**Light column and boom for seam welding**

**Who needs it**
- Small shops that weld pipes and tanks, and training workshops. They now guide the torch by hand along seams up to 2 m.
- They want a light column and boom manipulator that carries a welding head steadily along the work.

**Ratings**
- 50 kg head at full reach
- 1.6 m of powered lift at 1,000 mm/min
- 2.0 m of powered boom travel, steady from 120 to 1,200 mm/min
- The boom faces any direction; it is turned a few times a day

**At the torch**
- Reach at least 2.6 m from the column's centre
- Head mount usable from 1.0 to 2.2 m above the floor
- Hanging the head lowers the tip by at most 5 mm
- Track straight within 1 mm over the seam
- Once set, the heading holds against 80 N sideways
- Fine adjustment of at least 80 mm, across and in height
- The head bolts on with four M8 at 40 x 50 mm; no welding current may enter the machine

**Site**
- Height up to 3.4 m; base up to 1.7 x 2.0 m; mass up to 1.5 t
- One person moves it along existing rails, with under 200 N: inner faces 1,180 mm apart, heads 35 mm wide
- Lifted by crane, or by fork tines of 150 x 50 mm at 800 mm centres
- Carries a 100 kg welding source, 900 x 550 mm
- 380 V three-phase, up to 1 kW
- Indoors, with spatter and grinding dust

**Safety**
- If the lifting gear breaks, the boom drops less than 250 mm
- Emergency stop on the machine and in the operator's hand; no restart by itself

**Business**
- 60 a year, built to order
- Cost to build below €12,000

# The design

**What a 50 kg head does at 2.9 m**

The head weighs 490 N. With the boom fully out, its mount is 2,889 mm from the column's axis, so it makes 1.4 kN m there. I estimate the boom and tip slides at 147 kg, centred 0.95 m out, which adds another 1.4 kN m. The guides, column and slewing bearing must therefore carry 2.8 kN m in normal work.

Strength is easy to reach: 2.8 kN m puts about 29 MPa in the boom chosen below, and S235 yields at 235. Droop sets the sections. For the boom I compare 100 x 100 x 5 and 100 x 150 x 5 tube. The head hangs 2,759 mm beyond the front guide blocks, and the blocks are 540 mm apart. F L²(L + a)/3EI gives 7.2 mm for the square tube, over the limit, and 2.7 mm for the deeper one. I take the deeper one.

With the carriage at the top, a 150 x 150 x 8 column would add 2.9 mm and bring the total to 5.6 mm. A 220 x 220 x 8 column adds 0.9 mm, and has room inside for the chain's free end.

**Turning the column by hand**

A motor and pinion could turn the column, but it turns only a few times a day, so the cost aim decides for pushing the boom. The column stands on one four-point ball slewing ring. A sprung stop ends the turn at 180° each way, which protects the supply cable. That cable hangs as a slack coil of about 1.6 m in the column's foot and shares the half turn along its length.

Two M16 screws with tommy bars lock the heading. Each presses a lined shoe on the deck, 222 mm from the axis. At 5 N m a screw gives 5/(0.2 x 0.016) = 1.6 kN. With friction of 0.4, the two shoes hold about 96 N at the torch. Each shoe slides in a close bore, so the thread's play doesn't reach the boom.

**Lifting without a counterweight**

Carriage, boom, slides and head come to about 282 kg. Steel of that mass would fill 866 mm of the column's bore. With 1,600 mm of travel it needs 2,466 mm, and the column is 2,370 mm long. So the drive lifts the load, and a 10 kg tail weight only keeps the chain on its sprocket.

The net pull is 2.7 kN. On a sprocket of 78 mm radius that is 210 N m, against the 390 N m of a 750:1 double worm reducer. At 54 Hz the 0.37 kW motor lifts at about 1,000 mm/min. Its spring brake closes at every stop. The 42CrMo4 shaft is 28 mm in the reducer and sees about 130 MPa of torsion at the 7 kN starting peak, before the key seat is counted; its notch and the chain's bending have to be worked out before release.

**If the chain breaks**

The carriage hangs from the chain through two pawls. Chain pull holds them clear; without it, springs throw them into windows in the column's rail bed, 170 mm apart. Landing on rigid steel would shock the whole machine, so the pawls' pivot bears on two aluminium tubes that fold. Falling 190 mm releases 282 x 9.81 x 0.19 = 526 J. Tubes that fold at an estimated 28 kN over 20 mm absorb 560 J. Should they fold more softly, the pivot's slots leave 32 mm, over which 17.5 kN is enough. They are renewed after a catch.

**A straight run on a welded boom**

Rollers running on the tube would pass its bow to the torch. Milling rail seats on a finished 3.5 m weldment is costly. Instead, both size 25 rails and the rack lie against shoulders milled in flat strips. These are screwed together on a flat table, then bedded in epoxy on the tube.

A 20-tooth, module 2 pinion drives the rack. At 30 N m and 20 mm radius it pushes 1.5 kN, far above the friction of the ball guides. The clutch slips at 45 N m. A 147:1 reducer gives 1,200 mm/min at 50 Hz and 120 at 5 Hz. At 5 Hz the motor's own fan would hardly turn, so the motor has a separately fed one.

On the lift side, four size 30 blocks sit 170 mm apart in height. They take 2.8/0.17/2 = 8.2 kN each, sideways, against a rating of about 38 kN. Milled shoulders in the carriage plate carry this, not the screws.

**Setting the torch**

Two hand slides give 100 mm each on 16 mm rods. A Tr10 x 2 screw raises 50 kg with about 490 N x 4.5 mm x 0.22 = 0.5 N m plus the bushes' friction, and doesn't run back. The slides' plates are aluminium, since weight here adds to the droop. A phenolic sheet and insulating bushes separate the torch plate from the machine.

**Staying upright on the rails**

Four flanged C45 wheels run on keyed 40 mm axles in sealed flange bearings. With the boom across the track, the head and boom make 1.6 kN m about the rail, and the rest of the machine resists with 6.4 kN m. A head caught under the work is worse. At the reducer's full 4.9 kN of chain pull the total would reach 6.8 kN m and tip the car. The inverter therefore trips at 4 kN, where it is 4.7. A head caught while the boom draws in at full height tips the car too: at the clutch's 45 N m the rack pulls 2.25 kN, 2.44 m above the rail, and the total is 7.1 kN m. The clutch must be set to slip at 30 N m, where it is 5.3.

**How sixty a year are made**

Castings would need patterns, so the structure is laser-cut S235 plate and sawn tube, welded. The lift rails' seats, the ring's seat and critical threads are machined after welding, because the welds pull the plates. They are masked for painting. Trays, brackets and the cabinet are cut and bent. Wheels, shafts, lock parts and switch cams are turned; the pawls are cut from wear plate. The slides' plates and saddles are milled and anodised.

Rails, gearmotors, chain, wheel bearings and electrical parts are bought. The slewing ring is no stock size and must be ordered early.

**Cables and stops**

One hanging drag chain serves the carriage and a second serves the boom. Separate 10 mm² leads bond column, carriage and boom, so no bearing is in the earth path. Limit switches open before the solid stops. Door and pendant each have a stop button in series with the contactor coils. The main contactor holds itself in through its own contact, so nothing restarts after a power cut.

**Building and reaching it**

The car is welded and fitted with its wheels, then the slewing ring goes on. The column, with tail weight and lift rails inside and on it, is bolted to the ring. Carriage, head drive and chain follow; the chain's rear end is pinned through a hatch. Then come boom, boom drive, tip slides, cabinet and cables. The two rear hatches later give access to tail weight, cable and ring screws.

**Check against the brief**

- Head load, 50 kg: guides and drives are sized for it; to be proved by a load test.
- Lift 1,600 mm and boom 2,000 mm: met under power. The limit switches open about 7 mm before each solid stop, so the stops allow 1,614 and 2,014 mm; at 1,600 and 2,000 mm the drives would fall 14 mm short. The lift rails are 1,900 mm long, which keeps the blocks' ends on them, and the gussets are 55 mm deep, as 70 mm ones at the head would meet the rising carriage. Speeds of 1,000 and 120 to 1,200 mm/min: met by the ratios; steadiness to be tested.
- Any direction: met, 180° each way.
- Reach: met, 2,889 mm. Head mount height: met, 847 to 2,447 mm with the height slide at its lowest.
- Droop: 3.6 mm from boom and column; bearings and joints add to it, to be tested.
- Straightness: missed in height, as the sag from the head alone changes by about 3.4 mm over the travel; sideways to be tested. A motor on the height slide, led by a distance sensor at the torch but insulated from it, must take this out; its weight adds to the droop.
- Heading: 96 N worked out, to be tested.
- Fine adjustment: met, 100 mm across and 100 mm in height.
- Head interface: met, four M8 at 40 x 50 mm. Insulation: provided, to be tested.
- Height: met, 3,032 mm. Base: met, 1,488 x 1,765 mm over axle ends, lugs and parking screw. Mass: met by estimate, 1,250 kg.
- Rails: met, with 5 mm of play at each flange. Push: 1,400 kg x 9.81 x 0.01 = 137 N, to be tested.
- Lifting: met for fork tines, by 190 x 64 mm pockets at 800 mm centres; missed for the crane, which must not lift by the four lugs, as they sit below the machine's centre of mass. Eyes on the column's head, above that centre, must replace them, since the two shackle holes there lie too far back; a spreader beam must keep the slings off the lift drive, head plate and ring screws have to be worked out for the hanging car, and the lift tested.
- Welding source: met for size, on a 1,020 x 620 mm frame; 100 kg to be load tested.
- Supply: 380 V met; 0.9 kW is an estimate. The motors give 620 W at their shafts; their losses, the fans and the 24 V circuit must be added up. If that passes 1 kW, the controls must keep lift and boom from running together.
- Dust and spatter: seals, wipers and a filtered cabinet; to be tested.
- Fall: 190 mm worked out; the folding load and the pawls' timing need a drop test.
- Stops and restart: met by the circuit.
- Cost: not costed; all parts and hours have to be priced against the €12,000 before release. Hand slewing, laser-cut plate and bedded strips serve it.

Weak spots remain. Drawn in, the boom's tail sweeps 2.9 m on the far side. A padded switch strip round its end must soften a knock and stop both boom and lift. The boom's sag changes as it travels, and until the height slide has its motor the operator must correct the torch by hand. The overload trip works only once the lift is running, so a head that is already caught at the start can still tip the car: the 7 kN starting peak would make more than the 6.4 kN m that holds it down. A load cell at the chain's front anchor must cut the upward drive at 4 kN, even from standstill; its room between pawls and head plate must be checked, and its response needs a test.

**As drawn, a caught head can tip the car**

The model below has none of these five changes yet. Load cell, clutch setting, lifting eyes and tail strip hold up its release, since people could be hurt; the height slide's motor must be in before it is sold to this brief.

design.py (build123d, millimetres) builds the pieces and their assembly, and ends with product, the parts list, where each made piece names the folder of its shop programs. Its other words: bodies: what moves as one, the first standing still; joins: how the copies of a body hold; joints: a tree, each at 0 in the pose drawn; after: joints that move first; holds_by: the pair that keeps a setting, or hand, or load; lifts_off: kept on by its weight, or free to be pulled out; flexible: thin and springy; stops: copies that meet at the end of a range; couples: gears, screws, belts and cables; followers: pushed along until they touch; rolls: how it runs on the floor; springs: their two ends; cables: drawn only; order: each copy with the way it comes from, and how far; show: about six seconds of the product at work; comes_out: pulls right out; along: threaded on before the wire is fixed; pushed: stays until it is moved on; slings: cloth or cord fast to two bodies; in_place: wound, tied or threaded where it sits; carries: the load of its use; yearly: how many are made in a year; spec: the ratings, loads, sizes and flows of such a product; turn: leaves its place by turning; drives: what moves each axis; tools: tool points with their payload; unit: two parts of one bought reducer or screw. Part 1 of 5:

FILE: design.py
"""Light column and boom welding manipulator: 1,600 lift, 2,000 boom travel, 50 kg at the tip."""

import math
from collections import namedtuple

from build123d import *


RIGHT, LEFT, BACK, FRONT, UP, DOWN = (1, 0, 0), (-1, 0, 0), (0, 1, 0), (0, -1, 0), (0, 0, 1), (0, 0, -1)
BOTH = (-1, 1)
COARSE = {4: 0.7, 5: 0.8, 6: 1, 8: 1.25, 10: 1.5, 12: 1.75, 14: 2, 16: 2}  # ISO 261
SLIP, PRESS = 0.03, 0.03  # a slip fit's play, and a pressed pin's interference
LEAD_IN, SLEEVE_EDGE = 0.5, 0.3
KEYWAY = 3.3  # DIN 6885: depth in the hub

# Car
CAR_TURN = -14  # the car's heading under the column
CAR_W, CAR_L, CAR_CLEAR, DECK_Z, DECK_T = 1380, 1700, 20, 220, 12
BOX_W, BOX_NOSE, SIDE_T = 150, 75, 16
SIDE_H = DECK_Z - DECK_T - CAR_CLEAR
BOX_X, INNER_X, DECK_Y = (CAR_W - BOX_W) / 2, CAR_W / 2 - BOX_W, CAR_L / 2 - BOX_NOSE
POCKET_W, POCKET_H, POCKET_Y, POCKET_Z = 190, 64, 400, 161
RIB_T, RIB_H = 10, 180
RIB_AT = 130  # ribs box in the ring's seat
INLET_X, INLET_Z, INLET_HOLE = 250, 58, 32.5
INLET_THREAD, INLET_NUT_T, SHELL_D, SHELL_L, SHELL_EARTH = 24, 6, 44, 64, 40  # a sealed shell covers the inlet's terminals and grips the cable
SUPPLY_D, GLAND_BORE = 12, 12.2
CABLE_WAY, DECK_HOLE = 60, 190  # the ring's seat is welded from below, round the hole in the deck
LUG_W, LUG_OUT, LUG_T, LUG_EYE = 90, 55, 20, 40
AXLE_D, AXLE_FIT, AXLE_L, AXLE_Y, AXLE_Z = 40, 39.94, 258, 665, 90
TREAD_D, WHEEL_FLANGE, WHEEL_RIM, WHEEL_W, WHEEL_HUB, WHEEL_SET = 160, 15, 65, 90, 76, 77  # rail wheels
WHEEL_KEY = (12, 8, 80, 5)  # DIN 6885 A: width, height, length, depth in the shaft
WHEEL_TREAD = ((WHEEL_HUB - 2, WHEEL_W), (WHEEL_HUB, WHEEL_W - 1), (WHEEL_HUB, WHEEL_RIM), (TREAD_D - 4, WHEEL_RIM), (TREAD_D, WHEEL_RIM - 2),
               (TREAD_D, WHEEL_FLANGE), (2 * AXLE_Z, WHEEL_FLANGE - 3))
WHEEL_BACK = ((2 * AXLE_Z - 4, 0), (2 * AXLE_Z, 2))
UCFL_BOLTS, UCFL_FLANGE, UCFL_SET = 144, 15, 44  # UCFL208

# Slew
SEAT_D, SEAT_T, DRAIN_D, DRAIN_R = 286, 17, 16, 60
RING_BORE, RING_RACE, RING_H, RING_STEP, RING_MODULE, RING_TEETH = 200, 290, 47, 8, 4, 95
RING_Z = DECK_Z + SEAT_T
SPIGOT_H, SEAT_SPIGOT, FOOT_SPIGOT = 3, RING_BORE - 0.1, RING_RACE - 0.1  # they centre the slewing ring
INNER_BOLT_R, INNER_BOLTS, INNER_GRIP = 115, 12, 34
OUTER_BOLT_R, OUTER_BOLTS = 170, 6
FLANGE_D, FLANGE_T, EAR_X, EAR_W = 390, 17, 222, 44
FLANGE_Z = RING_Z + RING_STEP + RING_H
STOP_RING_D, STOP_RING_T, STOP_LUG_W, STOP_TOOTH_R, STOP_TOOTH = 312, 16, 20, 126, 10  # lost-motion stop
STOP_SWING = math.degrees(math.asin((24 + STOP_LUG_W) / 2 / OUTER_BOLT_R))  # gives back the width of lug and M16 head
SLEW_BUFFER, SLEW_BUFFER_ARC = 14, 45  # each polyurethane bar takes 45 J, a walking pace at the tip, in 30 mm
NOTCH = STOP_TOOTH + STOP_SWING + SLEW_BUFFER_ARC
LOCK_L, LOCK_THREAD, LOCK_HEAD, LOCK_BAR, LOCK_TIP, BAR_D, BAR_L, BALL_D = 140, 110, 22, 128, 4, 8, 100, 25
LOCK_SHANK = ((13, 0), (16, 1.5), (16, LOCK_THREAD), (LOCK_HEAD, LOCK_THREAD + 3))
PAD_PROFILE = ((7.04, 9), (8.04, 8.5), (8.04, 0), (13, 0))  # pressed into the screw's tip
BOSS_D, BOSS_SEAT, BOSS_FIT, BOSS_BORE, BOSS_THREAD = 35, 25, 25.04, 24, 32  # under each ear a boss guides a brake shoe down to the deck
LINING_T, SHOE_FOOT, SHOE_H, SHOE_STEM, SHOE_LIFT = 3, 5, 29, BOSS_BORE - 0.05, 2
SHOE_Z = DECK_Z + LINING_T
BOSS_L = FLANGE_Z - SHOE_Z - SHOE_FOOT - SHOE_LIFT
BOSS_OUTSIDE = ((BOSS_SEAT - 1, FLANGE_T), (BOSS_FIT, FLANGE_T - 1), (BOSS_FIT, 0), (BOSS_D, 0))
BOSS_INSIDE = ((BOSS_BORE + 2 * LEAD_IN, -BOSS_L), (BOSS_BORE, LEAD_IN - BOSS_L), (BOSS_BORE, FLANGE_T - BOSS_THREAD))
SHOE_PROFILE = ((SHOE_STEM - 2 * LEAD_IN, SHOE_H), (SHOE_STEM, SHOE_H - LEAD_IN), (SHOE_STEM, SHOE_FOOT), (BOSS_D, SHOE_FOOT))

# Column
COLUMN, COLUMN_WALL, COLUMN_R, COLUMN_L = 220, 8, 20, 2370  # EN 10219
HALF, COLUMN_Z = COLUMN / 2, FLANGE_Z + FLANGE_T
GUSSET_A, GUSSET_B, GUSSET_T, GUSSET_AT = 55, 95, 10, 60  # the carriage passes under the head's front pair at full lift
BED_W, BED_L, BED_T, BED_SEAT, BED_Z = 250, 1900, 15, 13, 685
CATCH_W, CATCH_H, CATCH_PITCH, CATCH_FIRST, CATCHES = 76, 82, 170, 99, 11
LIFT_RAIL_X = 110
Rail = namedtuple("Rail", "w h length pitch end hole sink sink_depth height")
LIFT_RAIL = Rail(28, 26, BED_L, 80, 30, 9, 14, 12, 45)  # ISO 12090 size 30
BOOM_RAIL = Rail(23, 22, 2640, 60, 30, 7, 11, 9, 36)  # ISO 12090 size 25
LIFT_SEAT_Y = -HALF - BED_SEAT
LIFT_RANGE, BOOM_RANGE = (-307, 1307), (-1987, 27)  # between the solid stops: 7 more at each end than the powered travel
STOP_L, STOP_W, STOP_H, STOP_HOLE, STOP_PITCH, LIFT_STOP_Y = 80, 50, 52, 25, 24, 22
HATCH, HATCH_Z = (140, 220, 10), (585, 940)  # in the rear wall, for the slewing ring's screws, the supply cable and the tail weight
HATCH_COVER, HATCH_SCREWS = (176, 260, 3), (156, 240)
COIL_R, COIL_TURNS, COIL_Z = 60, 4, (345, 765)  # the supply cable's slack for the slew

# Platform for the welding source
PLATFORM_W, PLATFORM_D, PLATFORM_Y, PLATFORM_Z, PLATFORM_TIE_X = 1020, 620, 420, 431, 425
FRAME_CHANNEL, ARM_TUBE, ARM_X = (120, 50, 6), (40, 80, 4), 172
BEAM_W, BEAM_H, BEAM_T, BEAM_Z = 400, 94, 15, 385
PLATFORM_SPAN = PLATFORM_D - 2 * FRAME_CHANNEL[1]
ARM_L = PLATFORM_Y + FRAME_CHANNEL[1] - FRAME_CHANNEL[2] - HALF - BEAM_T

# Head and lift drive
HEAD_W, HEAD_FRONT, HEAD_REAR, HEAD_T = 390, -220, 320, 20
HEAD_Z = COLUMN_Z + COLUMN_L
HEAD_TOP = HEAD_Z + HEAD_T
HEAD_CABLE, GROMMET_HOLE = (-165, 112), 18
RISER_X, RISER_Y, RISER_W, RISER_L, RISER_H, RISER_T, RISER_WALL = 130, -55, 128, 310, 80, 12, 10
WORM_FOOT, WORM_BOLTS, WORM_FOOT_T, WORM_BORE, WORM_HUB = 86, (90, 120), 12, 28, 120  # NMRV075
LIFT_MOTOR_Y, LIFT_MOTOR_Z, LIFT_BOX_X, LIFT_BOX_Z = 190, 35, -170, 135  # from the reducer's output
CHAIN_PITCH, ROLLER_D, PLATE_H, ROW_PITCH, ROW_W, CHAIN_W, SPROCKET_TEETH = 15.875, 10.16, 14.7, 16.59, 9.65, 33, 31  # ISO 606 10B-2
SPROCKET_R = CHAIN_PITCH / 2 / math.sin(math.pi / SPROCKET_TEETH)
SHAFT_Y, SHAFT_Z = -SPROCKET_R, HEAD_TOP + RISER_H + WORM_FOOT
SHAFT_D, SHAFT_X, SPROCKET_HUB, SPROCKET_SET = 30, -100, (-40, 66), 28
SHAFT_STEP = RISER_X - WORM_HUB / 2 - SHAFT_X
SHAFT_L = SHAFT_STEP + WORM_HUB - 1
LIFT_KEY, DRIVE_KEY = (8, 7, 100, 4), (8, 7, 50, 4)  # DIN 6885 A
SHAFT_KEYS = (sum(SPROCKET_HUB) / 2 - SHAFT_X, RISER_X - SHAFT_X)
END_WASHER_D, END_WASHER_T = 38, 5
POST_X, POST_T, POST_W, POST_H = -112, 40, 150, 298
POST_FOOT, POST_BOLTS = (110, 200, 15), (78, 164)
POST_SHIM, POST_BOLT_HOLE = 2, 12  # the shim's leaves and the play round the bolts bring the bearing into line with the reducer
POST_Z = HEAD_TOP + POST_SHIM
UCFC_PILOT, UCFC_PCD, UCFC_FLANGE, UCFC_SET = 80, 100, 14, 28  # UCFC206
WRAP_LINKS, FRONT_LINKS = 7, 96
REAR_LINKS = 29
ANCHOR_L, ANCHOR_W, ANCHOR_PIN = 48, 37, 10
RUN_TOP = SPROCKET_R * math.cos(2 * math.pi * WRAP_LINKS / SPROCKET_TEETH) - CHAIN_PITCH
FRONT_PIN_Z, REAR_PIN_Z = (SHAFT_Z + RUN_TOP - links * CHAIN_PITCH - ANCHOR_L for links in (FRONT_LINKS, REAR_LINKS))

# Tail weight inside the column: 10 kg keep the chain on its sprocket, and are too few to hold the pawls out if the drive lets go
WEIGHT_W, WEIGHT_T, WEIGHT_EYE, GUIDE_T, GUIDE_PLAY, GUIDE_SCREWS, HANGER_PIN, HANGER_LUG_L = 170, 40, 50, 10, 3, (120, 120), 25, 88
WEIGHT_TOP = REAR_PIN_Z - HANGER_PIN
WEIGHT_Z = WEIGHT_TOP - WEIGHT_T
WEIGHT_FLOOR, WEIGHT_BUFFER = (118, COLUMN - 1, 20), (80, 40, 18)  # they catch the weight above the cable, and leave room for 3% of wear in the chain
FLOOR_Z, FLOOR_SLOT = HATCH_Z[1] - HATCH[1] / 2, (HATCH[0], WEIGHT_FLOOR[2] + 0.5)

# Carriage
PLATE_LEFT, PLATE_RIGHT, PLATE_HIGH, PLATE_T, PLATE_Z, SEAT_CUT = -462, 175, 400, 20, 1135, 2
PLATE_Y = LIFT_SEAT_Y - LIFT_RAIL.height + SEAT_CUT
PLATE_TOP = PLATE_Z + PLATE_HIGH / 2
PLATE_GRIP = 9  # under the heads of the sunk M8 screws
LIFT_BLOCK_Z, LIFT_BLOCK_HOLES, LIFT_BLOCK_THREAD = 85, (40, 40), 10  # HGH30CA
BOOM_BLOCK_X, BOOM_BLOCK_HOLES, BOOM_BLOCK_GRIP = (-410, 130), (57, 45), 10  # HGW25CC
BLOCK_SEAT, BOOM_SEAT = 60.1, (128, 174.1, 11)  # seats whose shoulders take the boom's moment off the guide blocks' screws
ANCHOR_RELIEF = (71, 120, 6, 10)  # width, length, corner, depth: room for the chain's anchor and the pawls' heads as they swing
CHEEK_T, CHEEK_D = 12, 85
WING_X, WING_H, WING_REAR, WING_SWITCH, WING_NOTCH = -160, 260, 50, 30, 30  # meets the lift's stops and carries its switches
SWITCH_HOLES, SWITCH_T, SWITCH_TIP, SWITCH_TAIL, SWITCH_TRIP = 25, 16, 30, 66, 3  # D4CC roller plunger switch with an M12 plug: it opens 7 before the stop
SWITCH_X, SWITCH_TAB = (-500, 268), (100, 45, 8)
CLIP_OFF, CLIP_H = 16, 7.6  # from a cable clip's eye to its screw and to its seat
LEAD_X, LEAD_Y, LEAD_Z = -183, PLATE_Y + CLIP_H, PLATE_Z - 180  # the switches' leads run along the plate's back
LEAD_CLIPS = ((LEAD_X, PLATE_Z + 145, LEFT), (LEAD_X, PLATE_Z - 110, LEFT), (-400, LEAD_Z, UP), (60, LEAD_Z, UP))
CHEEK_LEAD_Y = PLATE_Y + 20
INSERT_HOLES = (4.8, 4.8)  # the four leads in their gland's insert

# Fall arrest: the pivot carries the carriage through two aluminium tubes, which fold at 28 kN together and stop a fall of one pitch in 20 mm
PAWL_T, PAWL_X, PAWL_L, PAWL_TOE, PAWL_NOSE, PAWL_EYE, PAWL_GAP = 15, 19, 220, 17.5, 14, 12, 2
PIVOT_D, PIVOT_DROP = 20, 54
PIVOT_Y, PIVOT_Z = (PLATE_Y - HALF - BED_T) / 2, FRONT_PIN_Z - PIVOT_DROP
PAWL_ARM, PAWL_HEEL = PIVOT_Y - 2 * SHAFT_Y, PLATE_Y - PIVOT_Y
PAWL_SWING = math.degrees(math.asin((-HALF - PIVOT_Y) / math.hypot(PAWL_TOE, PAWL_L)) - math.atan2(PAWL_TOE, PAWL_L))
CRUSH_D, CRUSH_WALL, CRUSH_L, CRUSH_SEAT, CRUSH_STROKE = 20, 1.5, 50, 3, 32
CRUSH_BAR, PIVOT_BLOCK, BUFFER_SEAT_H = (35, 25), (-15, 21), 30
PIVOT_BLOCK_BACK, BUFFER_SEAT_Z = PAWL_HEEL + 0.5, PIVOT_BLOCK[1] + CRUSH_L - 2 * CRUSH_SEAT
CRUSH_X = PAWL_X + PAWL_T + PAWL_GAP + CRUSH_BAR[1] / 2
PAWL_LUG_X, PAWL_LUG_T, PAWL_LUG_L = CRUSH_X + CRUSH_BAR[1] / 2, 10, 125
SLOT_OVERRUN = 1  # the lugs' slots run on below the pivot, so that the tubes alone set its height
HEADROOM_SLOPE = 35  # the tops of lugs and buffer seats fall away from the plate, and pass under the head's gussets at full lift
PIVOT_GRIP = 2 * (PAWL_LUG_X + PAWL_LUG_T)
PIVOT_PIN, PIVOT_L, PIVOT_HEAD = PIVOT_D - 0.06, PIVOT_GRIP + 7, (26, 4)
CLIP_GROOVE, PIVOT_END = (12, PIVOT_GRIP + 2.2, 1.35), 18  # DIN 6799: diameter, place and width, and the shaft beyond
PAWL_SPACER, PAWL_THRUST = (26, PIVOT_D + 0.2, 2 * PAWL_X - 0.2), (28, PIVOT_D, 1.5)  # DIN 988
SPRING_AT, SPRING_D, SPRING_WIRE, SPRING_COILS, SPRING_FREE, SPRING_SEAT, SPRING_GAP = 80, 11, 1.5, 13, 50, 12, 5  # the pawls are right in below 560 N of chain pull; a free-running sprocket leaves 280
SPRING_L = 2 * SPRING_SEAT + SPRING_GAP

# Boom and its drive
BOOM_TUBE, BOOM_REAR, BOOM_FRONT, BOOM_Z, BOOM_END_T = (100, 150, 5), -815, 2670, 1147, 15  # EN 10219
BOOM_END_HOLES = (70, 120)
BOOM_RAIL_X, BOOM_RAIL_Z = -480, 52
# Both rails and the rack lie against shoulders that one set-up mills in each strip. Screwed together on a flat table,
# strips and rails are bedded in epoxy on the welded and straightened tube, so its bow never reaches them
STRIP_W, STRIP_T, STRIP_RAIL_T, STRIP_RACK_T, STRIP_BAND, BEDDING_T = 130, 12, 9, 7, (-26, 36), 2
STRIP_L = BOOM_RAIL.length // 2  # two lengths, to suit the long table
STRIP_PITCH, STRIP_SCREW_Z, RACK_FIRST = 2 * BOOM_RAIL.pitch, 15, 75
BOOM_BLOCK_Y = PLATE_Y - PLATE_T + SEAT_CUT
BOOM_SEAT_Y = BOOM_BLOCK_Y - BOOM_RAIL.height
BOOM_BACK = BOOM_SEAT_Y - STRIP_RAIL_T - BEDDING_T
BOOM_Y, BOOM_TOP = BOOM_BACK - BOOM_TUBE[0] / 2, BOOM_Z + BOOM_TUBE[1] / 2
HOSE_HOLE_X, HOSE_HOLE_PITCH, HOSE_HOLE_Z, HOSE_HOLES = -795, 630, 53, 6  # for the clips of a torch hose
MODULE, PINION_TEETH, PINION_W, PINION_X, BACKLASH = 2, 20, 21, -285, 0.15
RACK, RACK_TEETH, RACK_HOLE, RACK_GRIP = 20, 332, 7.5, 14
RACK_L, RACK_X = RACK_TEETH * math.pi * MODULE, PINION_X - 8 * math.pi * MODULE
RACK_Y, RACK_Z = BOOM_BACK + BEDDING_T + STRIP_RACK_T, BOOM_Z + STRIP_BAND[0]
PINION_R = MODULE * PINION_TEETH / 2
PINION_Y, PINION_Z = RACK_Y + 1, RACK_Z + RACK - MODULE + PINION_R
GEAR_OUT, GEAR_CENTRES, GEAR_BORE, GEAR_HUB = 90, 50, 25, 92  # NMRL050
GEAR_FLANGE_T, GEAR_PILOT, GEAR_PCD = 9, 70, 85  # its output flange FA: a recess of 70 H8 and four plain holes of 11
GEAR_SPIGOT, GEAR_PLATE_BORE, PINION_WAY = GEAR_PILOT - 0.05, 50, 60
BOOM_BOX_Y, BOOM_BOX_Z, BOOM_FAN_Z = -76, 430, 458  # the glands of motor and fan, from the reducer's output
GEAR_PLATE, GEAR_PLATE_X, GEAR_BOLTS = (204, 140, 12), -300, (174, 2 * BOOM_RAIL_Z)
GEAR_Y = PLATE_Y + GEAR_PLATE[2] + GEAR_OUT
PINION_NECK, PINION_STEP = 32, GEAR_Y - GEAR_HUB / 2 - PINION_Y
PINION_L = PINION_STEP + GEAR_HUB - 1
CAM_D, CAM_BORE, CAM_L, CAM_Z, LIFT_CAM_Y = 40, 9, 62, BOOM_Z - 57, 73  # the play round its screw sets the trip
PAD_T, PAD_BACK, CAM_PAD_D = 10, 10, 30  # pads give the boom's stops and cams a full thread
CAM_X = (SWITCH_X[0] - BOOM_RANGE[1], SWITCH_X[1] - BOOM_RANGE[0])
SWITCH_Y, SWITCH_Z = (cam - CAM_D / 2 + SWITCH_TRIP - SWITCH_TIP for cam in (LIFT_CAM_Y, CAM_Z))
BOOM_STOP_X = (PLATE_LEFT - BOOM_RANGE[1], PLATE_RIGHT + CHEEK_T - BOOM_RANGE[0])
TIP_LEAD_X, TIP_LEAD_Y, TIP_SOCKET_X = 2310, BOOM_Y - 22, 2560

# Drag chains, tray, shelf and junction box
DRAG_PITCH, DRAG_W, DRAG_H, DRAG_FOOT, DRAG_HOLE, DRAG_HOLES = 80, 100, 62, 5, 62, 56
TRAY_W, TRAY_H, TRAY_T, TRAY_REAR, TRAY_FRONT, TRAY_Y = 120, 44, 3, -850, 2390, -339
BRACE_X, BRACE_PITCH, BRACES, BRACE_OUT, BRACE_H, BRACE_T = -505, 638, 5, 58, 42, 10
TRAY_SEAM = 600  # two lengths, butt welded, to suit a 3 m sheet
BOOM_LOOP_X, BOOM_RUN_LINKS, BOOM_LOOP = -1021, 39, (115, 60, 15, 12, 11, 9, 4.5)  # the heading of each link
LIFT_DRAG_X, LIFT_DRAG_Y, LIFT_DRAG_Z = -245, 50, 1415
LIFT_LOOP = (270,) * 9 + (255, 225, 195, 165, 135, 105) + (90,) * 6
BRACKET_T, BRACKET_R, BRACKET_H = 8, 12, 60
SHELF_LEFT, SHELF_RIGHT, SHELF_FRONT, SHELF_T, SHELF_RIB = -620, -380, -402, 8, 50
DUCT_LEFT, DUCT_MOUTH, DUCT_H, DUCT_LIP, DUCT_T, DUCT_IN = -564, -510, 102, 25, 4, 4
JUNCTION, JUNCTION_X, JUNCTION_Y, JUNCTION_LID, JUNCTION_WALL, JUNCTION_GLAND = (120, 200, 65), -502, -283, 15, 4, 35
JUNCTION_FEET, JUNCTION_SCREWS, SEALING_WASHER = (60, 160), (102, 182), (9, 4.3, 0.8)

# Tip slides
SLIDE_X = BOOM_FRONT + BOOM_END_T
SLIDE_TRAVEL, SADDLE, SLIDE_END_T, SLIDE_BASE_T = 100, 55, 10, 12
SLIDE_SPAN = SLIDE_TRAVEL + SADDLE
SLIDE_BASE_H = SLIDE_SPAN + 2 * SLIDE_END_T
ROD_D, ROD_SEAT, BUSH_D, BUSH_L = 16, 3, 18, 10  # ISO 3547
CROSS_X, CROSS_RODS, SPINE_T, CHEEK_SCREWS = 31, 88, 34, 110  # from the boom's end face
UPRIGHT_X, UPRIGHT_RODS, TORCH_X, TORCH_SADDLE_W = 108, 76, 167, 42
GUARD, GUARD_SCREWS = (112, SLIDE_BASE_H, 3), (100, SLIDE_SPAN + SLIDE_END_T)
SPINE_SCREWS, TORCH_SCREWS, TORCH_PLATE, TORCH_GRIP, TORCH_HOLES = 34, (28, 36), (70, 160, 15), 4.5, (40, 50)
INSULATOR, INSULATING_BUSH = (50, 59, 2), (8, 15, 2)  # they keep welding current out of the machine; the bush's sleeve, flange and its thickness
TORCH_WASHER = (12, 6.4, 1.6)  # ISO 7089 M6, between each screw's head and its bush; the screws are set to 3 N m with thread lock
LEAD_D, LEAD, JOURNAL_D, JOURNAL_OUT, LEAD_NUT_D, LEAD_NUT_L = 10, 2, 6, 16, 22, 20  # ISO 2904 Tr10 x 2
SCREW_BUSH, THRUST_D, THRUST_T, THRUST_WASHER_T, THRUST_SEAT = (10, 4), 14, 5, 1.5, 5.5  # thrust ball bearing F6-14M
SCREW_END_PLAY = 0.3  # between the thrust bearings, so that the end plates seat without clamping them
KNOB_D, KNOB_HUB, KNOB_H, KNOB_RIM, KNOB_SET = 32, 18, 24, 8, 8
SLIDE_CHEEK = ((0, CROSS_X + SPINE_T / 2), (-SLIDE_BASE_H / 2, SLIDE_BASE_H / 2))
SLIDE_CAP = ((CROSS_X - SPINE_T / 2, TORCH_X - 2), (-SADDLE / 2, SADDLE / 2))
SLIDE_BASE = ((-SLIDE_SPAN / 2, SLIDE_SPAN / 2), SLIDE_CHEEK[1])
CROSS_SADDLE = (SLIDE_BASE[0], (-SPINE_T / 2, SPINE_T / 2))
TORCH_SADDLE = ((CROSS_X + SPINE_T / 2 + 2 - UPRIGHT_X, TORCH_X - UPRIGHT_X), (-TORCH_SADDLE_W / 2, TORCH_SADDLE_W / 2))
TORCH_FACE, INSULATOR_FACE = ([(-size / 2, size / 2) for size in plate[:2]] for plate in (TORCH_PLATE, INSULATOR))
SLIDE_CORNER = 2

# Cabinet: x to the left, y up, z from its back to its door
CABINET_W, CABINET_H, CABINET_D, CABINET_T, CABINET_LIP, CABINET_Z = 540, 650, 245, 1.5, 18, 1915
DOOR_D, DOOR_GAP, DOOR_IN, GASKET_W, GASKET_T = 18, 3.5, 8, 12, 5  # the door's rim presses into the gasket
DOOR_W, DOOR_H = CABINET_W - 2 * DOOR_IN, CABINET_H - 2 * DOOR_IN
MOUNT_BAR, MOUNT_HOLES = (170, 50, 20), (120, 480)
CABINET_Y = HALF + MOUNT_BAR[2]
PANEL, PANEL_HOLES, PANEL_GAP = (500, 610, 4), (476, 586), 20
PANEL_Z = CABINET_T + PANEL_GAP + PANEL[2]
VENT, VENT_CUT, VENT_HOLES, VENT_T, VENT_Y, VENT_Z = 150, 122, 136, 8, -175, 135
DIN_Y, DIN_L, DIN_H, DIN_SCREWS = (210, -210), 440, 7.5, (-205, 205)  # EN 60715
BREAKER_X, CONTACTOR_X, MONITOR_X, RELAY_X, TERMINAL_X = -160, (-100, -50), -5, (40, 75, 110, 145), 20
INVERTER_X, INVERTER_HOLES, TRANSFORMER_X, TRANSFORMER_HOLES = (20, 150), (70, 160), -140, (80, 84)
UNIT_H, TERMINAL_H, INVERTER_H, TRANSFORMER_H = 80, 46, 140, 66
GLAND_PITCH, GLAND_Z, GLAND_HOLE = 36, 55, 20.5  # M20 x 1.5
WELD_SOCKET_X, *GLAND_X = (k * GLAND_PITCH for k in range(-3, 6))
BUTTON_X, BUTTON_Y, BUTTON_HOLE = (-140, -70, 0, 70, 140), -140, 22.5  # IEC 60947-5-1
HINGE_X, HINGE_Y, HINGE_Z, HINGE_L = CABINET_W / 2 + 6, 230, CABINET_D + DOOR_GAP / 2, 30
LATCH_X, LATCH_GRIP, DOOR_Z = -222, DOOR_D + DOOR_GAP + CABINET_T, CABINET_D + DOOR_GAP + DOOR_D
DOOR_TAB, DOOR_TAB_X, DOOR_TAB_GAP = (40, 30, 3), 200, 2  # it lies under the roof's lip, so the door lifts off only when open
PENDANT_AT = (205, -185)
LOOM_X, LOOM_Z, LOOM_TOP, LOOM_LOW, LOOM_TIE_Y, LOOM_H = 200, 172, -60, -290, (-120, -200), 10.5  # the door's wires hang in a loop between two ties
EARTH_X, EARTH_SEAT, EARTH_LUG_T, EARTH_LUG_L, EARTH_WASHER = -190, 2, 1, 18, (11, 6.4, 0.7)
BOND_D, BOND_COLUMN_Z, BOND_ARM_Y, BOND_SHELF, BOND_TRAY = 6, 1470, -60, (-595, -230), (2270, TRAY_Y - 20)  # 10 mm2 bonding leads and their studs
SUPPLY_CLIPS, MOTOR_CLIPS, MOTOR_LEAD_Y = (1180, 1380), (1700, 2000, 2300), 78


def at(point, z=UP, x=None):
    """A place whose z axis, and x axis if it matters, point as given."""
    return Location(Plane(origin=point, x_dir=x or (BACK if z[0] else RIGHT), z_dir=z))


def grid(size, x=0, y=0):
    """The four corners of a hole pattern."""
    return [(x + i * size[0] / 2, y + j * size[1] / 2) for i in BOTH for j in BOTH]


def polar(r, degrees):
    return r * math.cos(math.radians(degrees)), r * math.sin(math.radians(degrees))


def circle_of(r, count, first=0, x=0, y=0):
    return [(x + u, y + v) for u, v in (polar(r, first + k * 360 / count) for k in range(count))]


def rail_holes(rail):
    return [rail.end + k * rail.pitch for k in range((rail.length - 2 * rail.end) // rail.pitch + 1)]


def pivots(headings):
    """The pivots of a drag chain, from its fixed end."""
    points = [(0, 0)]
    for heading in headings:
        u, v = polar(DRAG_PITCH, heading)
        points.append((points[-1][0] + u, points[-1][1] + v))
    return points


BOOM_DRAG = (180,) * BOOM_RUN_LINKS + BOOM_LOOP
BOOM_DRAG_X, BOOM_DRAG_Z = BOOM_LOOP_X + BOOM_RUN_LINKS * DRAG_PITCH, BOOM_TOP + TRAY_T + DRAG_H / 2
BOOM_PIVOTS = [(BOOM_DRAG_X + u, BOOM_DRAG_Z + v) for u, v in pivots(BOOM_DRAG)]
LIFT_PIVOTS = [(LIFT_DRAG_X + u, LIFT_DRAG_Z + v) for u, v in pivots(LIFT_LOOP)]
SHELF_Z = BOOM_PIVOTS[-1][1] - DRAG_H / 2
DUCT_TOP = SHELF_Z + DUCT_H
FLOOR_GLAND = (25, TRAY_Y - JUNCTION_Y)
DUCT_HOLE = (JUNCTION_X + FLOOR_GLAND[0], TRAY_Y)
INNER_BOLT_AT, OUTER_BOLT_AT = circle_of(INNER_BOLT_R, INNER_BOLTS, 15), circle_of(OUTER_BOLT_R, OUTER_BOLTS, -90)
LIFT_BLOCKS = grid((2 * LIFT_RAIL_X, 2 * LIFT_BLOCK_Z))
BOOM_BLOCKS = [(x, BOOM_Z - PLATE_Z + j * BOOM_RAIL_Z) for j in BOTH for x in BOOM_BLOCK_X]
LIFT_BLOCK_SCREWS = [p for x, y in LIFT_BLOCKS for p in grid(LIFT_BLOCK_HOLES, x, y)]
BOOM_BLOCK_SCREWS = [p for x, y in BOOM_BLOCKS for p in grid(BOOM_BLOCK_HOLES[::-1], x, y)]
BOOM_SEATS = [(x + i * 10, BOOM_Z - PLATE_Z) for i, x in zip(BOTH, BOOM_BLOCK_X)]
RELIEF_AT = (0, PIVOT_Z - PLATE_Z + ANCHOR_RELIEF[1] / 2)
GEAR_MIDDLE = (GEAR_PLATE_X - PINION_X, BOOM_Z - PINION_Z)
GEAR_SCREWS = circle_of(GEAR_PCD / 2, 4, 45)
STRIP_END = BOOM_RAIL_X + BOOM_RAIL.length
STRIP_SCREWS = [(x, STRIP_SCREW_Z) for x in range(STRIP_PITCH // 2, STRIP_L, STRIP_PITCH)]
RACK_SCREW_X = [(RACK_FIRST + RACK_X + RACK_L - STRIP_END) % STRIP_PITCH + x for x in range(0, int(RACK_L), STRIP_PITCH)]
STOP_SCREWS = [(STOP_HOLE, j * STOP_PITCH / 2) for j in BOTH]
LIFT_CAM_Z = [PLATE_Z + j * WING_SWITCH + travel for j, travel in zip(BOTH, LIFT_RANGE)]
LIFT_STOP_Z = [PLATE_Z + j * WING_H / 2 + travel for j, travel in zip(BOTH, LIFT_RANGE)]

# Drilled, reamed and tapped holes, in each piece's own coordinates
Drilling = namedtuple("Drilling", "kind d at along depth blind pitch")


def plain(d, point, depth, along=DOWN, kind="drill", blind=False):
    return Drilling(kind, d, point, along, depth, blind, 0)


def tapped(d, point, depth, along=DOWN, blind=False, pitch=None):
    """A blind thread is drilled three pitches deeper."""
    return Drilling("tap", d, point, along, depth, blind, pitch or COARSE[d])


def sunk(d, point, depth, along=DOWN):
    """A flat-bottomed counterbore or spring seat."""
    return Drilling("sink", d, point, along, depth, False, 0)


def countersunk(d, point, depth):
    """For an ISO 10642 screw, its head just under the face."""
    rim = round(2.24 * d + 0.2, 1)
    return plain(d + 1, point, depth), plain(rim, point, rim / 2, kind="countersink")


SIDE_PLATE_HOLES = [tapped(14, (i * AXLE_Y + j * UCFL_BOLTS / 2, AXLE_Z - CAR_CLEAR, SIDE_T), SIDE_T) for i in BOTH for j in BOTH]
BRAKE_END_HOLES = [tapped(16, (0, AXLE_Z - CAR_CLEAR, SIDE_T), SIDE_T)]
WHEEL_HOLES = [tapped(10, (WHEEL_HUB / 2, 0, WHEEL_SET), 15, LEFT)]
SEAT_HOLES = [tapped(12, (x, y, SEAT_T), SEAT_T) for x, y in INNER_BOLT_AT] + [tapped(20, (0, 0, SEAT_T + SPIGOT_H), SEAT_T + SPIGOT_H, pitch=1.5)]
FLANGE_HOLES = [plain(17.5, (x, y, 0), FLANGE_T, UP) for x, y in OUTER_BOLT_AT] + [plain(BOSS_SEAT, (i * EAR_X, 0, 0), FLANGE_T, UP, "ream") for i in BOTH]
BOSS_HOLE = tapped(16, (0, 0, FLANGE_T), BOSS_THREAD)
LOCK_HOLES = [plain(8, (0, 0, 0), 12, UP, "ream", True), plain(BAR_D - PRESS, (LOCK_HEAD / 2, 0, LOCK_BAR), LOCK_HEAD, LEFT, "ream")]
COLUMN_HOLES = [tapped(20, (COIL_R, HALF, COIL_Z[1] - COLUMN_Z), COLUMN_WALL, FRONT, pitch=1.5),
                *[tapped(6, (x, HALF, z), COLUMN_WALL, FRONT) for middle in HATCH_Z for x, z in grid(HATCH_SCREWS, 0, middle - COLUMN_Z)],
                *[tapped(8, (-HALF, LIFT_STOP_Y + i * STOP_PITCH / 2, z + j * STOP_HOLE - COLUMN_Z), COLUMN_WALL, RIGHT) for j, z in zip(BOTH, LIFT_STOP_Z) for i in BOTH],
                *[tapped(8, (-HALF, LIFT_CAM_Y, z - COLUMN_Z), COLUMN_WALL, RIGHT) for z in LIFT_CAM_Z],
                *[tapped(5, (CLIP_OFF, HALF, z - COLUMN_Z), COLUMN_WALL, FRONT) for z in SUPPLY_CLIPS],
                *[tapped(5, (-HALF, MOTOR_LEAD_Y - CLIP_OFF, z - COLUMN_Z), COLUMN_WALL, RIGHT) for z in MOTOR_CLIPS]]
BED_HOLES = [tapped(8, (i * LIFT_RAIL_X, y, BED_SEAT), BED_SEAT) for i in BOTH for y in rail_holes(LIFT_RAIL)]
STOP_HOLES = [plain(9, (*p, STOP_H), STOP_H) for p in STOP_SCREWS]
STOP_PAD_HOLES = [tapped(8, (*p, PAD_T), PAD_T) for p in STOP_SCREWS]
CAM_PAD_HOLES = [tapped(8, (0, 0, PAD_T), PAD_T)]
ARM_VENT = [plain(6, (0, -ARM_TUBE[1] / 2, 50), ARM_TUBE[2], BACK)]
MOUNT_BAR_HOLES = [tapped(8, (i * MOUNT_HOLES[0] / 2, 0, MOUNT_BAR[2]), MOUNT_BAR[2]) for i in BOTH]
HEAD_HOLES = [tapped(10, (x, y, HEAD_T), HEAD_T) for x, y in grid(POST_BOLTS, POST_X, SHAFT_Y)] + [plain(GROMMET_HOLE, (*HEAD_CABLE, HEAD_T), HEAD_T)]
RISER_HOLES = [plain(11, (x, y, RISER_T), RISER_T) for x, y in grid(WORM_BOLTS, 0, SHAFT_Y - RISER_Y)]
POST_AXIS = SHAFT_Z - POST_Z - POST_FOOT[2]
POST_HOLES = [plain(UCFC_PILOT, (0, POST_AXIS, POST_T), 12, kind="mill"), *[tapped(10, (x, y, POST_T), 20, blind=True) for x, y in circle_of(UCFC_PCD / 2, 4, 45, 0, POST_AXIS)]]  # UCFC206
LIFT_SHAFT_HOLES = [tapped(10, (0, 0, SHAFT_L), 24, blind=True)]
PINION_HOLES = [tapped(10, (0, 0, PINION_L), 24, blind=True)]
WEIGHT_HOLES = [tapped(6, (*p, 0), 14, UP, True) for p in grid(GUIDE_SCREWS)]
GUIDE_HOLES = [hole for p in grid(GUIDE_SCREWS) for hole in countersunk(6, (*p, GUIDE_T), GUIDE_T)]
WEIGHT_FLOOR_HOLES = [tapped(12, (0, 0, WEIGHT_FLOOR[2]), WEIGHT_FLOOR[2])]
HANGER_LUG_HOLES = [plain(ANCHOR_PIN, (0, HANGER_PIN, PAWL_T), PAWL_T, kind="ream")]
PLATE_FRONT_HOLES = [*[plain(9, (x, y, PLATE_T), PLATE_T) for x, y in LIFT_BLOCK_SCREWS],
                     *[sunk(14, (x, y, PLATE_T), PLATE_T - PLATE_GRIP) for x, y in LIFT_BLOCK_SCREWS],
                     *[tapped(10, (x, y, PLATE_T), PLATE_T) for x, y in grid(GEAR_BOLTS, GEAR_PLATE_X, BOOM_Z - PLATE_Z)],
                     *[tapped(6, (x, y, PLATE_T), PLATE_T) for x, y in BOOM_BLOCK_SCREWS]]
PLATE_BACK_HOLES = [sunk(SPRING_D + 1, (i * (PAWL_X + PAWL_T / 2), PIVOT_Z - SPRING_AT - PLATE_Z, 0), SPRING_SEAT, UP) for i in BOTH]
PLATE_CLIP_HOLES = [tapped(5, (x + side[0] * CLIP_OFF, z + side[2] * CLIP_OFF - PLATE_Z, 0), 10, UP, True) for x, z, side in LEAD_CLIPS]
GEAR_PLATE_HOLES = [hole for p in GEAR_SCREWS for hole in countersunk(10, (*p, GEAR_PLATE[2]), GEAR_PLATE[2])] + [plain(12, (*p, GEAR_PLATE[2]), GEAR_PLATE[2]) for p in grid(GEAR_BOLTS, *GEAR_MIDDLE)]
WING_HOLES = [tapped(5, (SWITCH_Y - PLATE_Y, j * WING_SWITCH + i * SWITCH_HOLES / 2, CHEEK_T), CHEEK_T) for j in BOTH for i in BOTH]
TAB_SWITCH = SWITCH_X[1] - PLATE_RIGHT - CHEEK_T
SWITCH_TAB_HOLES = [tapped(5, (TAB_SWITCH + i * SWITCH_HOLES / 2, 0, SWITCH_TAB[2]), SWITCH_TAB[2]) for i in BOTH]
PAWL_HOLES = [plain(PIVOT_D, (0, 0, PAWL_T), PAWL_T, kind="ream"), plain(ANCHOR_PIN, (-PAWL_ARM, PIVOT_DROP, PAWL_T), PAWL_T, kind="ream")]
PAWL_SEAT = [sunk(SPRING_D + 1, (PAWL_HEEL + SPRING_GAP, -SPRING_AT, PAWL_T / 2), SPRING_SEAT, RIGHT)]
PIVOT_BLOCK_BORE = plain(PIVOT_D, (CRUSH_BAR[1] / 2, 0, 0), CRUSH_BAR[1], LEFT, "ream")
PIVOT_BLOCK_RECESS = plain(CRUSH_D + 0.3, (0, 0, PIVOT_BLOCK[1]), CRUSH_SEAT, kind="mill")
BUFFER_SEAT_RECESS = PIVOT_BLOCK_RECESS._replace(at=(0, 0, 0), along=UP)
SHELF_HOLES = [plain(6.6, (BOOM_PIVOTS[-1][0] + DRAG_HOLE - SHELF_RIGHT, TRAY_Y + j * DRAG_HOLES / 2 - PLATE_Y, SHELF_T), SHELF_T) for j in BOTH]
DUCT_HOLES = [tapped(4, (x, y, 0), DUCT_T, UP) for x, y in grid(JUNCTION_FEET)]
STAND_HOLES = [tapped(6, (0, j * DRAG_HOLES / 2, 0), BRACKET_T, UP) for j in BOTH]
BOOM_HOLES = [*[tapped(8, (HOSE_HOLE_X + k * HOSE_HOLE_PITCH, -BOOM_TUBE[0] / 2, HOSE_HOLE_Z), BOOM_TUBE[2], BACK) for k in range(HOSE_HOLES)],
              *[tapped(6, (STRIP_END - k * STRIP_L - x, BOOM_TUBE[0] / 2, z), BOOM_TUBE[2], FRONT) for k in range(2) for x, z in STRIP_SCREWS],
              tapped(20, (TIP_SOCKET_X, BOOM_TUBE[0] / 2, 0), BOOM_TUBE[2], FRONT, pitch=1.5),
              tapped(6, (BOOM_DRAG_X + DRAG_HOLE, TRAY_Y + DRAG_HOLES / 2 - BOOM_Y, BOOM_TUBE[1] / 2), BOOM_TUBE[2]),
              plain(GROMMET_HOLE, (TIP_LEAD_X, TIP_LEAD_Y - BOOM_Y, BOOM_TUBE[1] / 2), BOOM_TUBE[2])]
BOOM_END_PLATE_HOLES = [tapped(10, (x, y, BOOM_END_T), BOOM_END_T) for x, y in grid(BOOM_END_HOLES)]
STRIP_HOLES = [*[tapped(6, (x, j * BOOM_RAIL_Z, STRIP_RAIL_T), STRIP_RAIL_T) for j in BOTH for x in rail_holes(BOOM_RAIL) if x < STRIP_L],
               *[tapped(6, (x, STRIP_BAND[0] + RACK_HOLE, STRIP_RACK_T), STRIP_RACK_T) for x in range(RACK_FIRST, STRIP_L, STRIP_PITCH)],
               *[hole for p in STRIP_SCREWS for hole in countersunk(6, (*p, STRIP_RACK_T), STRIP_RACK_T)]]
RACK_HOLES = [hole for x in RACK_SCREW_X for hole in (plain(6.6, (x, RACK_HOLE, RACK), RACK), sunk(11, (x, RACK_HOLE, RACK), RACK - RACK_GRIP))]
TRAY_HOLES = [plain(6.6, (BOOM_DRAG_X + DRAG_HOLE, -DRAG_HOLES / 2, TRAY_T), TRAY_T),
              tapped(6, (BOOM_DRAG_X + DRAG_HOLE, DRAG_HOLES / 2, TRAY_T), TRAY_T)]  # tapped in one with the boom's wall
SLIDE_BASE_HOLES = [hole for x, y in grid(BOOM_END_HOLES) for hole in countersunk(10, (x, y, SLIDE_BASE_T), SLIDE_BASE_T)]
SLIDE_BASE_EDGE_HOLES = [tapped(6, (x, y, SLIDE_BASE_T / 2), 14, LEFT if x > 0 else RIGHT, True) for x, y in grid((SLIDE_SPAN, CHEEK_SCREWS))]


def slide_end_holes(screw, rods, fixings):
    """Seats for the lead screw's bush and thrust bearing and for two rods, from the inner face of a slide's end plate."""
    return [plain(SCREW_BUSH[0], (*screw, SLIDE_END_T), SLIDE_END_T, kind="ream"), sunk(THRUST_D + 0.2, (*screw, SLIDE_END_T), THRUST_SEAT),
            *[plain(6.6, (*p, SLIDE_END_T), SLIDE_END_T) for p in fixings + rods], *[plain(ROD_D + SLIP, (*p, SLIDE_END_T), ROD_SEAT, kind="mill") for p in rods]]


def saddle_holes(rods):
    """Seats for the rods' bushes and the lead nut."""
    return [*[plain(BUSH_D, (i * rods / 2, 0, SADDLE), SADDLE, kind="ream") for i in BOTH],
            plain(LEAD_D + 2, (0, 0, SADDLE), SADDLE), plain(LEAD_NUT_D, (0, 0, SADDLE), LEAD_NUT_L, kind="mill")]


SLIDE_CHEEK_HOLES = slide_end_holes((CROSS_X, 0), [(CROSS_X, j * CROSS_RODS / 2) for j in BOTH], [(SLIDE_BASE_T / 2, j * CHEEK_SCREWS / 2) for j in BOTH])
SLIDE_CAP_HOLES = slide_end_holes((UPRIGHT_X, 0), [(UPRIGHT_X + i * UPRIGHT_RODS / 2, 0) for i in BOTH], [(CROSS_X, j * SPINE_SCREWS / 2) for j in BOTH])
CAP_EDGE_HOLES = [tapped(4, (x, y, SLIDE_END_T / 2), 9, FRONT if y > 0 else BACK, True) for x, y in grid((GUARD_SCREWS[0], SADDLE), UPRIGHT_X)]  # in both edges, so that it serves above and below
NUT_SET = SADDLE - LEAD_NUT_L / 2
CROSS_SADDLE_HOLES, TORCH_SADDLE_HOLES = saddle_holes(CROSS_RODS), saddle_holes(UPRIGHT_RODS)
CROSS_SADDLE_SIDE_HOLES = [*[tapped(6, (x, 0, z), 13, LEFT if x > 0 else RIGHT, True) for x, z in grid((SLIDE_SPAN, SPINE_SCREWS), 0, SADDLE / 2)],
                           tapped(5, (0, SPINE_T / 2, NUT_SET), 7, FRONT)]
TORCH_SADDLE_SIDE_HOLES = [*[tapped(6, (TORCH_X - UPRIGHT_X, y, z), 17, LEFT, True) for y, z in grid(TORCH_SCREWS, 0, SADDLE / 2)],
                           tapped(5, (0, -TORCH_SADDLE_W / 2, NUT_SET), 11, BACK)]
TORCH_FIXINGS = grid(TORCH_SCREWS, 0, -SLIDE_TRAVEL / 2)
TORCH_PLATE_HOLES = [*[hole for p in TORCH_FIXINGS for hole in (plain(INSULATING_BUSH[0] + 0.2, (*p, TORCH_PLATE[2]), TORCH_PLATE[2]), sunk(INSULATING_BUSH[1] + 1, (*p, TORCH_PLATE[2]), TORCH_PLATE[2] - TORCH_GRIP))],
                     *[tapped(8, (*p, TORCH_PLATE[2]), TORCH_PLATE[2]) for p in grid(TORCH_HOLES, 0, 25)]]
INSULATOR_HOLES = [plain(INSULATING_BUSH[0] + 0.2, (*p, INSULATOR[2]), INSULATOR[2]) for p in grid(TORCH_SCREWS)]
ROD_L = SLIDE_SPAN + 2 * ROD_SEAT
ROD_HOLES = [tapped(6, (0, 0, k * ROD_L / 2), 15, (0, 0, -k), True) for k in BOTH]
KNOB_HOLES = [tapped(5, (KNOB_HUB / 2, 0, KNOB_SET), 7, LEFT)]
KNOB_BORE = plain(JOURNAL_D, (0, 0, 0), JOURNAL_OUT + 2, UP, "ream", True)
KNOB_PROFILE = ((KNOB_HUB - 1, 0), (KNOB_HUB, 0.5), (KNOB_HUB, KNOB_H - KNOB_RIM), (KNOB_D - 2, KNOB_H - KNOB_RIM), (KNOB_D, KNOB_H - KNOB_RIM + 1))
DIN_SCREW_AT = [(x, y) for y in DIN_Y for x in DIN_SCREWS]
UNIT_SCREW_AT = [p for x in INVERTER_X for p in grid(INVERTER_HOLES, x)] + grid(TRANSFORMER_HOLES, TRANSFORMER_X)
PANEL_TAPS = [tapped(4, (x, y, PANEL[2]), PANEL[2]) for x, y in DIN_SCREW_AT + UNIT_SCREW_AT]

# Features that many pieces share; each works on the part that is being built
FROM_BASE, FROM_LEFT, FROM_CORNER = (Align.CENTER, Align.MIN), (Align.MIN, Align.CENTER), (Align.MIN, Align.MIN)
STANDING = (Align.CENTER, Align.CENTER, Align.MIN)
CUT = Mode.SUBTRACT


def block(x, y, z, mode=Mode.ADD):
    """A box between limits; a single number is a width about the middle."""
    x, y, z = (v if isinstance(v, tuple) else (-v / 2, v / 2) for v in (x, y, z))
    with Locations((sum(x) / 2, sum(y) / 2, sum(z) / 2)):
        Box(abs(x[1] - x[0]), abs(y[1] - y[0]), abs(z[1] - z[0]), mode=mode)


def boss(d, length, *points, along=UP, mode=Mode.ADD):
    with Locations(*[at(p, along) for p in points or [(0, 0, 0)]]):
        Cylinder(d / 2, length, align=STANDING, mode=mode)


def bore(d, length, *points, along=UP):
    boss(d, length, *points, along=along, mode=CUT)


def drill(holes):
    alike = {}
    for hole in holes:
        alike.setdefault(hole._replace(at=None, along=None), []).append(at(hole.at, hole.along))
    for hole, places in alike.items():
        with Locations(*places):
            if hole.kind == "countersink":
                Cone(hole.d / 2, 0, hole.depth, align=STANDING, mode=CUT)
            else:
                Cylinder(hole.d / 2, hole.depth, align=STANDING, mode=CUT)
            if hole.kind in ("mill", "ream"):
                Cone(hole.d / 2 + LEAD_IN, hole.d / 2, LEAD_IN, align=STANDING, mode=CUT)
            if hole.blind:
                core, deep = hole.d - hole.pitch, hole.depth + 3 * hole.pitch
                Cylinder(core / 2, deep, align=STANDING, mode=CUT)
                with Locations((0, 0, deep)):
                    Cone(core / 2, 0, 0.3 * core, align=STANDING, mode=CUT)


def turned(*profile, plane=Plane.XZ):
    """The half section of a round piece, from (diameter, height) corners."""
    with BuildSketch(plane) as section:
        with BuildLine():
            Polyline(*[(d / 2, z) for d, z in profile], close=True)
        make_face()
    return section.sketch


def spigot(d, z, k):
    """A low pilot with a lead-in, on the face at z, up or down."""
    end = z + k * SPIGOT_H
    revolve(turned((0, z), (d, z), (d, end - k * LEAD_IN), (d - 2 * LEAD_IN, end), (0, end)), Axis.Z)


def tube_section(w, h, wall, r, plane=Plane.XY):
    with BuildSketch(plane) as section:
        RectangleRounded(w, h, r)
        RectangleRounded(w - 2 * wall, h - 2 * wall, r - wall, mode=CUT)
    return section.sketch


def hexagon(flats, z=0):
    with BuildSketch(Plane.XY.offset(z)) as section:
        RegularPolygon(flats / 2, 6, major_radius=False)
    return section.sketch

def key_seat(key, d, z):
    """A closed key seat on the +x side of a shaft along z."""
    with BuildSketch(Plane.YZ.offset(d / 2 - key[3])) as seat:
        with Locations((0, z)):
            SlotOverall(key[2], key[0], rotation=90)
    extrude(seat.sketch, amount=key[1], mode=CUT)


def flange(corner, outward, length, height, t, rise=UP, r=None):
    """A square bend with its flange, of inside radius t unless r is given; corner is the middle of the sharp outside edge."""
    outside = t + (r or t)
    plane = Plane(origin=corner, x_dir=outward, z_dir=Vector(outward).cross(Vector(rise)))
    with BuildSketch(plane) as section:
        with Locations((-outside, outside)):
            Circle(outside)
            Circle(outside - t, mode=CUT)
        Rectangle(outside, outside, align=(Align.MAX, Align.MIN), mode=Mode.INTERSECT)
        with Locations((0, outside)):
            Rectangle(t, height - outside, align=(Align.MAX, Align.MIN))
    extrude(section.sketch, amount=length / 2, both=True)


def motor(start, along, length):
    """An IEC 71 frame: flange, finned stator, and the cowl over fan and brake."""
    plane = Plane(at(start, along))
    with BuildSketch(plane.offset(30)) as stator:
        Circle(59)
        with PolarLocations(63, 24):
            Rectangle(12, 3)
    extrude(stator.sketch, amount=140)
    with Locations(plane):
        Cylinder(60, 10, align=STANDING)
        Cylinder(52, 30, align=STANDING)
    with Locations(plane.offset(170)):
        Cylinder(69, length - 185, align=STANDING)
    with Locations(plane.offset(length - 15)):
        Cone(69, 56, 15, align=STANDING)
    with BuildSketch(plane.offset(length)) as grille:
        with PolarLocations(33, 12):
            SlotOverall(32, 6)
    extrude(grille.sketch, amount=-4, mode=CUT)


# ---- Car

def make_deck():
    with BuildPart() as deck:
        with BuildSketch():
            Rectangle(CAR_W, 2 * DECK_Y)
            with Locations((-BOX_X, 0), (BOX_X, 0)):
                Rectangle(BOX_W, CAR_L)
            Circle(DECK_HOLE / 2, mode=CUT)
        extrude(amount=DECK_T)
    return deck.part


def make_side_plate():
    with BuildPart() as plate:
        with BuildSketch():
            Rectangle(CAR_L, SIDE_H, align=FROM_BASE)
            with Locations(*[(i * POCKET_Y, POCKET_Z - CAR_CLEAR) for i in BOTH]):
                RectangleRounded(POCKET_W, POCKET_H, 8, mode=CUT)
            with Locations(*[(i * AXLE_Y, AXLE_Z - CAR_CLEAR) for i in BOTH]):
                Circle(AXLE_D / 2 + 7, mode=CUT)  # passes the axle with its key
        extrude(amount=SIDE_T)
        drill(SIDE_PLATE_HOLES)
    return plate.part


def make_box_end():
    with BuildPart() as end:
        with BuildSketch():
            Rectangle(BOX_W - 2 * SIDE_T, SIDE_H, align=FROM_BASE)
        extrude(amount=SIDE_T)
    return end.part


def make_brake_end():
    with BuildPart() as end:
        add(make_box_end())
        drill(BRAKE_END_HOLES)  # takes the parking screw
    return end.part


def make_cross_plate():
    with BuildPart() as plate:
        with BuildSketch():
            Rectangle(2 * INNER_X, RIB_H, align=(Align.CENTER, Align.MAX))
            with Locations((INLET_X, INLET_Z - DECK_Z + DECK_T)):
                Circle(INLET_HOLE / 2, mode=CUT)
        extrude(amount=RIB_T)
    return plate.part


def make_seat_rib():
    with BuildPart() as rib:
        with BuildSketch():
            Rectangle(2 * RIB_AT - RIB_T, RIB_H, align=(Align.CENTER, Align.MAX))
            with Locations((0, -RIB_H * 0.6)):
                SlotOverall(2 * CABLE_WAY, CABLE_WAY, mode=CUT)
        extrude(amount=RIB_T)
    return rib.part


def make_lifting_lug():
    with BuildPart() as lug:
        with BuildSketch():
            Rectangle(LUG_W, LUG_OUT, align=FROM_BASE)
            with Locations((0, LUG_OUT)):
                Circle(LUG_W / 2)
                Circle(LUG_EYE / 2, mode=CUT)
        extrude(amount=LUG_T)
    return lug.part


def make_wheel():
    with BuildPart() as wheel:
        revolve(turned((AXLE_D, 1), (AXLE_D + 2, 0), *WHEEL_BACK, *WHEEL_TREAD[::-1], (AXLE_D + 2, WHEEL_W), (AXLE_D, WHEEL_W - 1)), Axis.Z)
        block((0, AXLE_D / 2 + KEYWAY), WHEEL_KEY[0], (0, WHEEL_W), CUT)
        drill(WHEEL_HOLES)
    return wheel.part


def make_axle():
    with BuildPart() as axle:
        Cylinder(AXLE_FIT / 2, AXLE_L)
        chamfer(axle.edges().filter_by(GeomType.CIRCLE), 1)
        key_seat(WHEEL_KEY, AXLE_D, 0)
    return axle.part
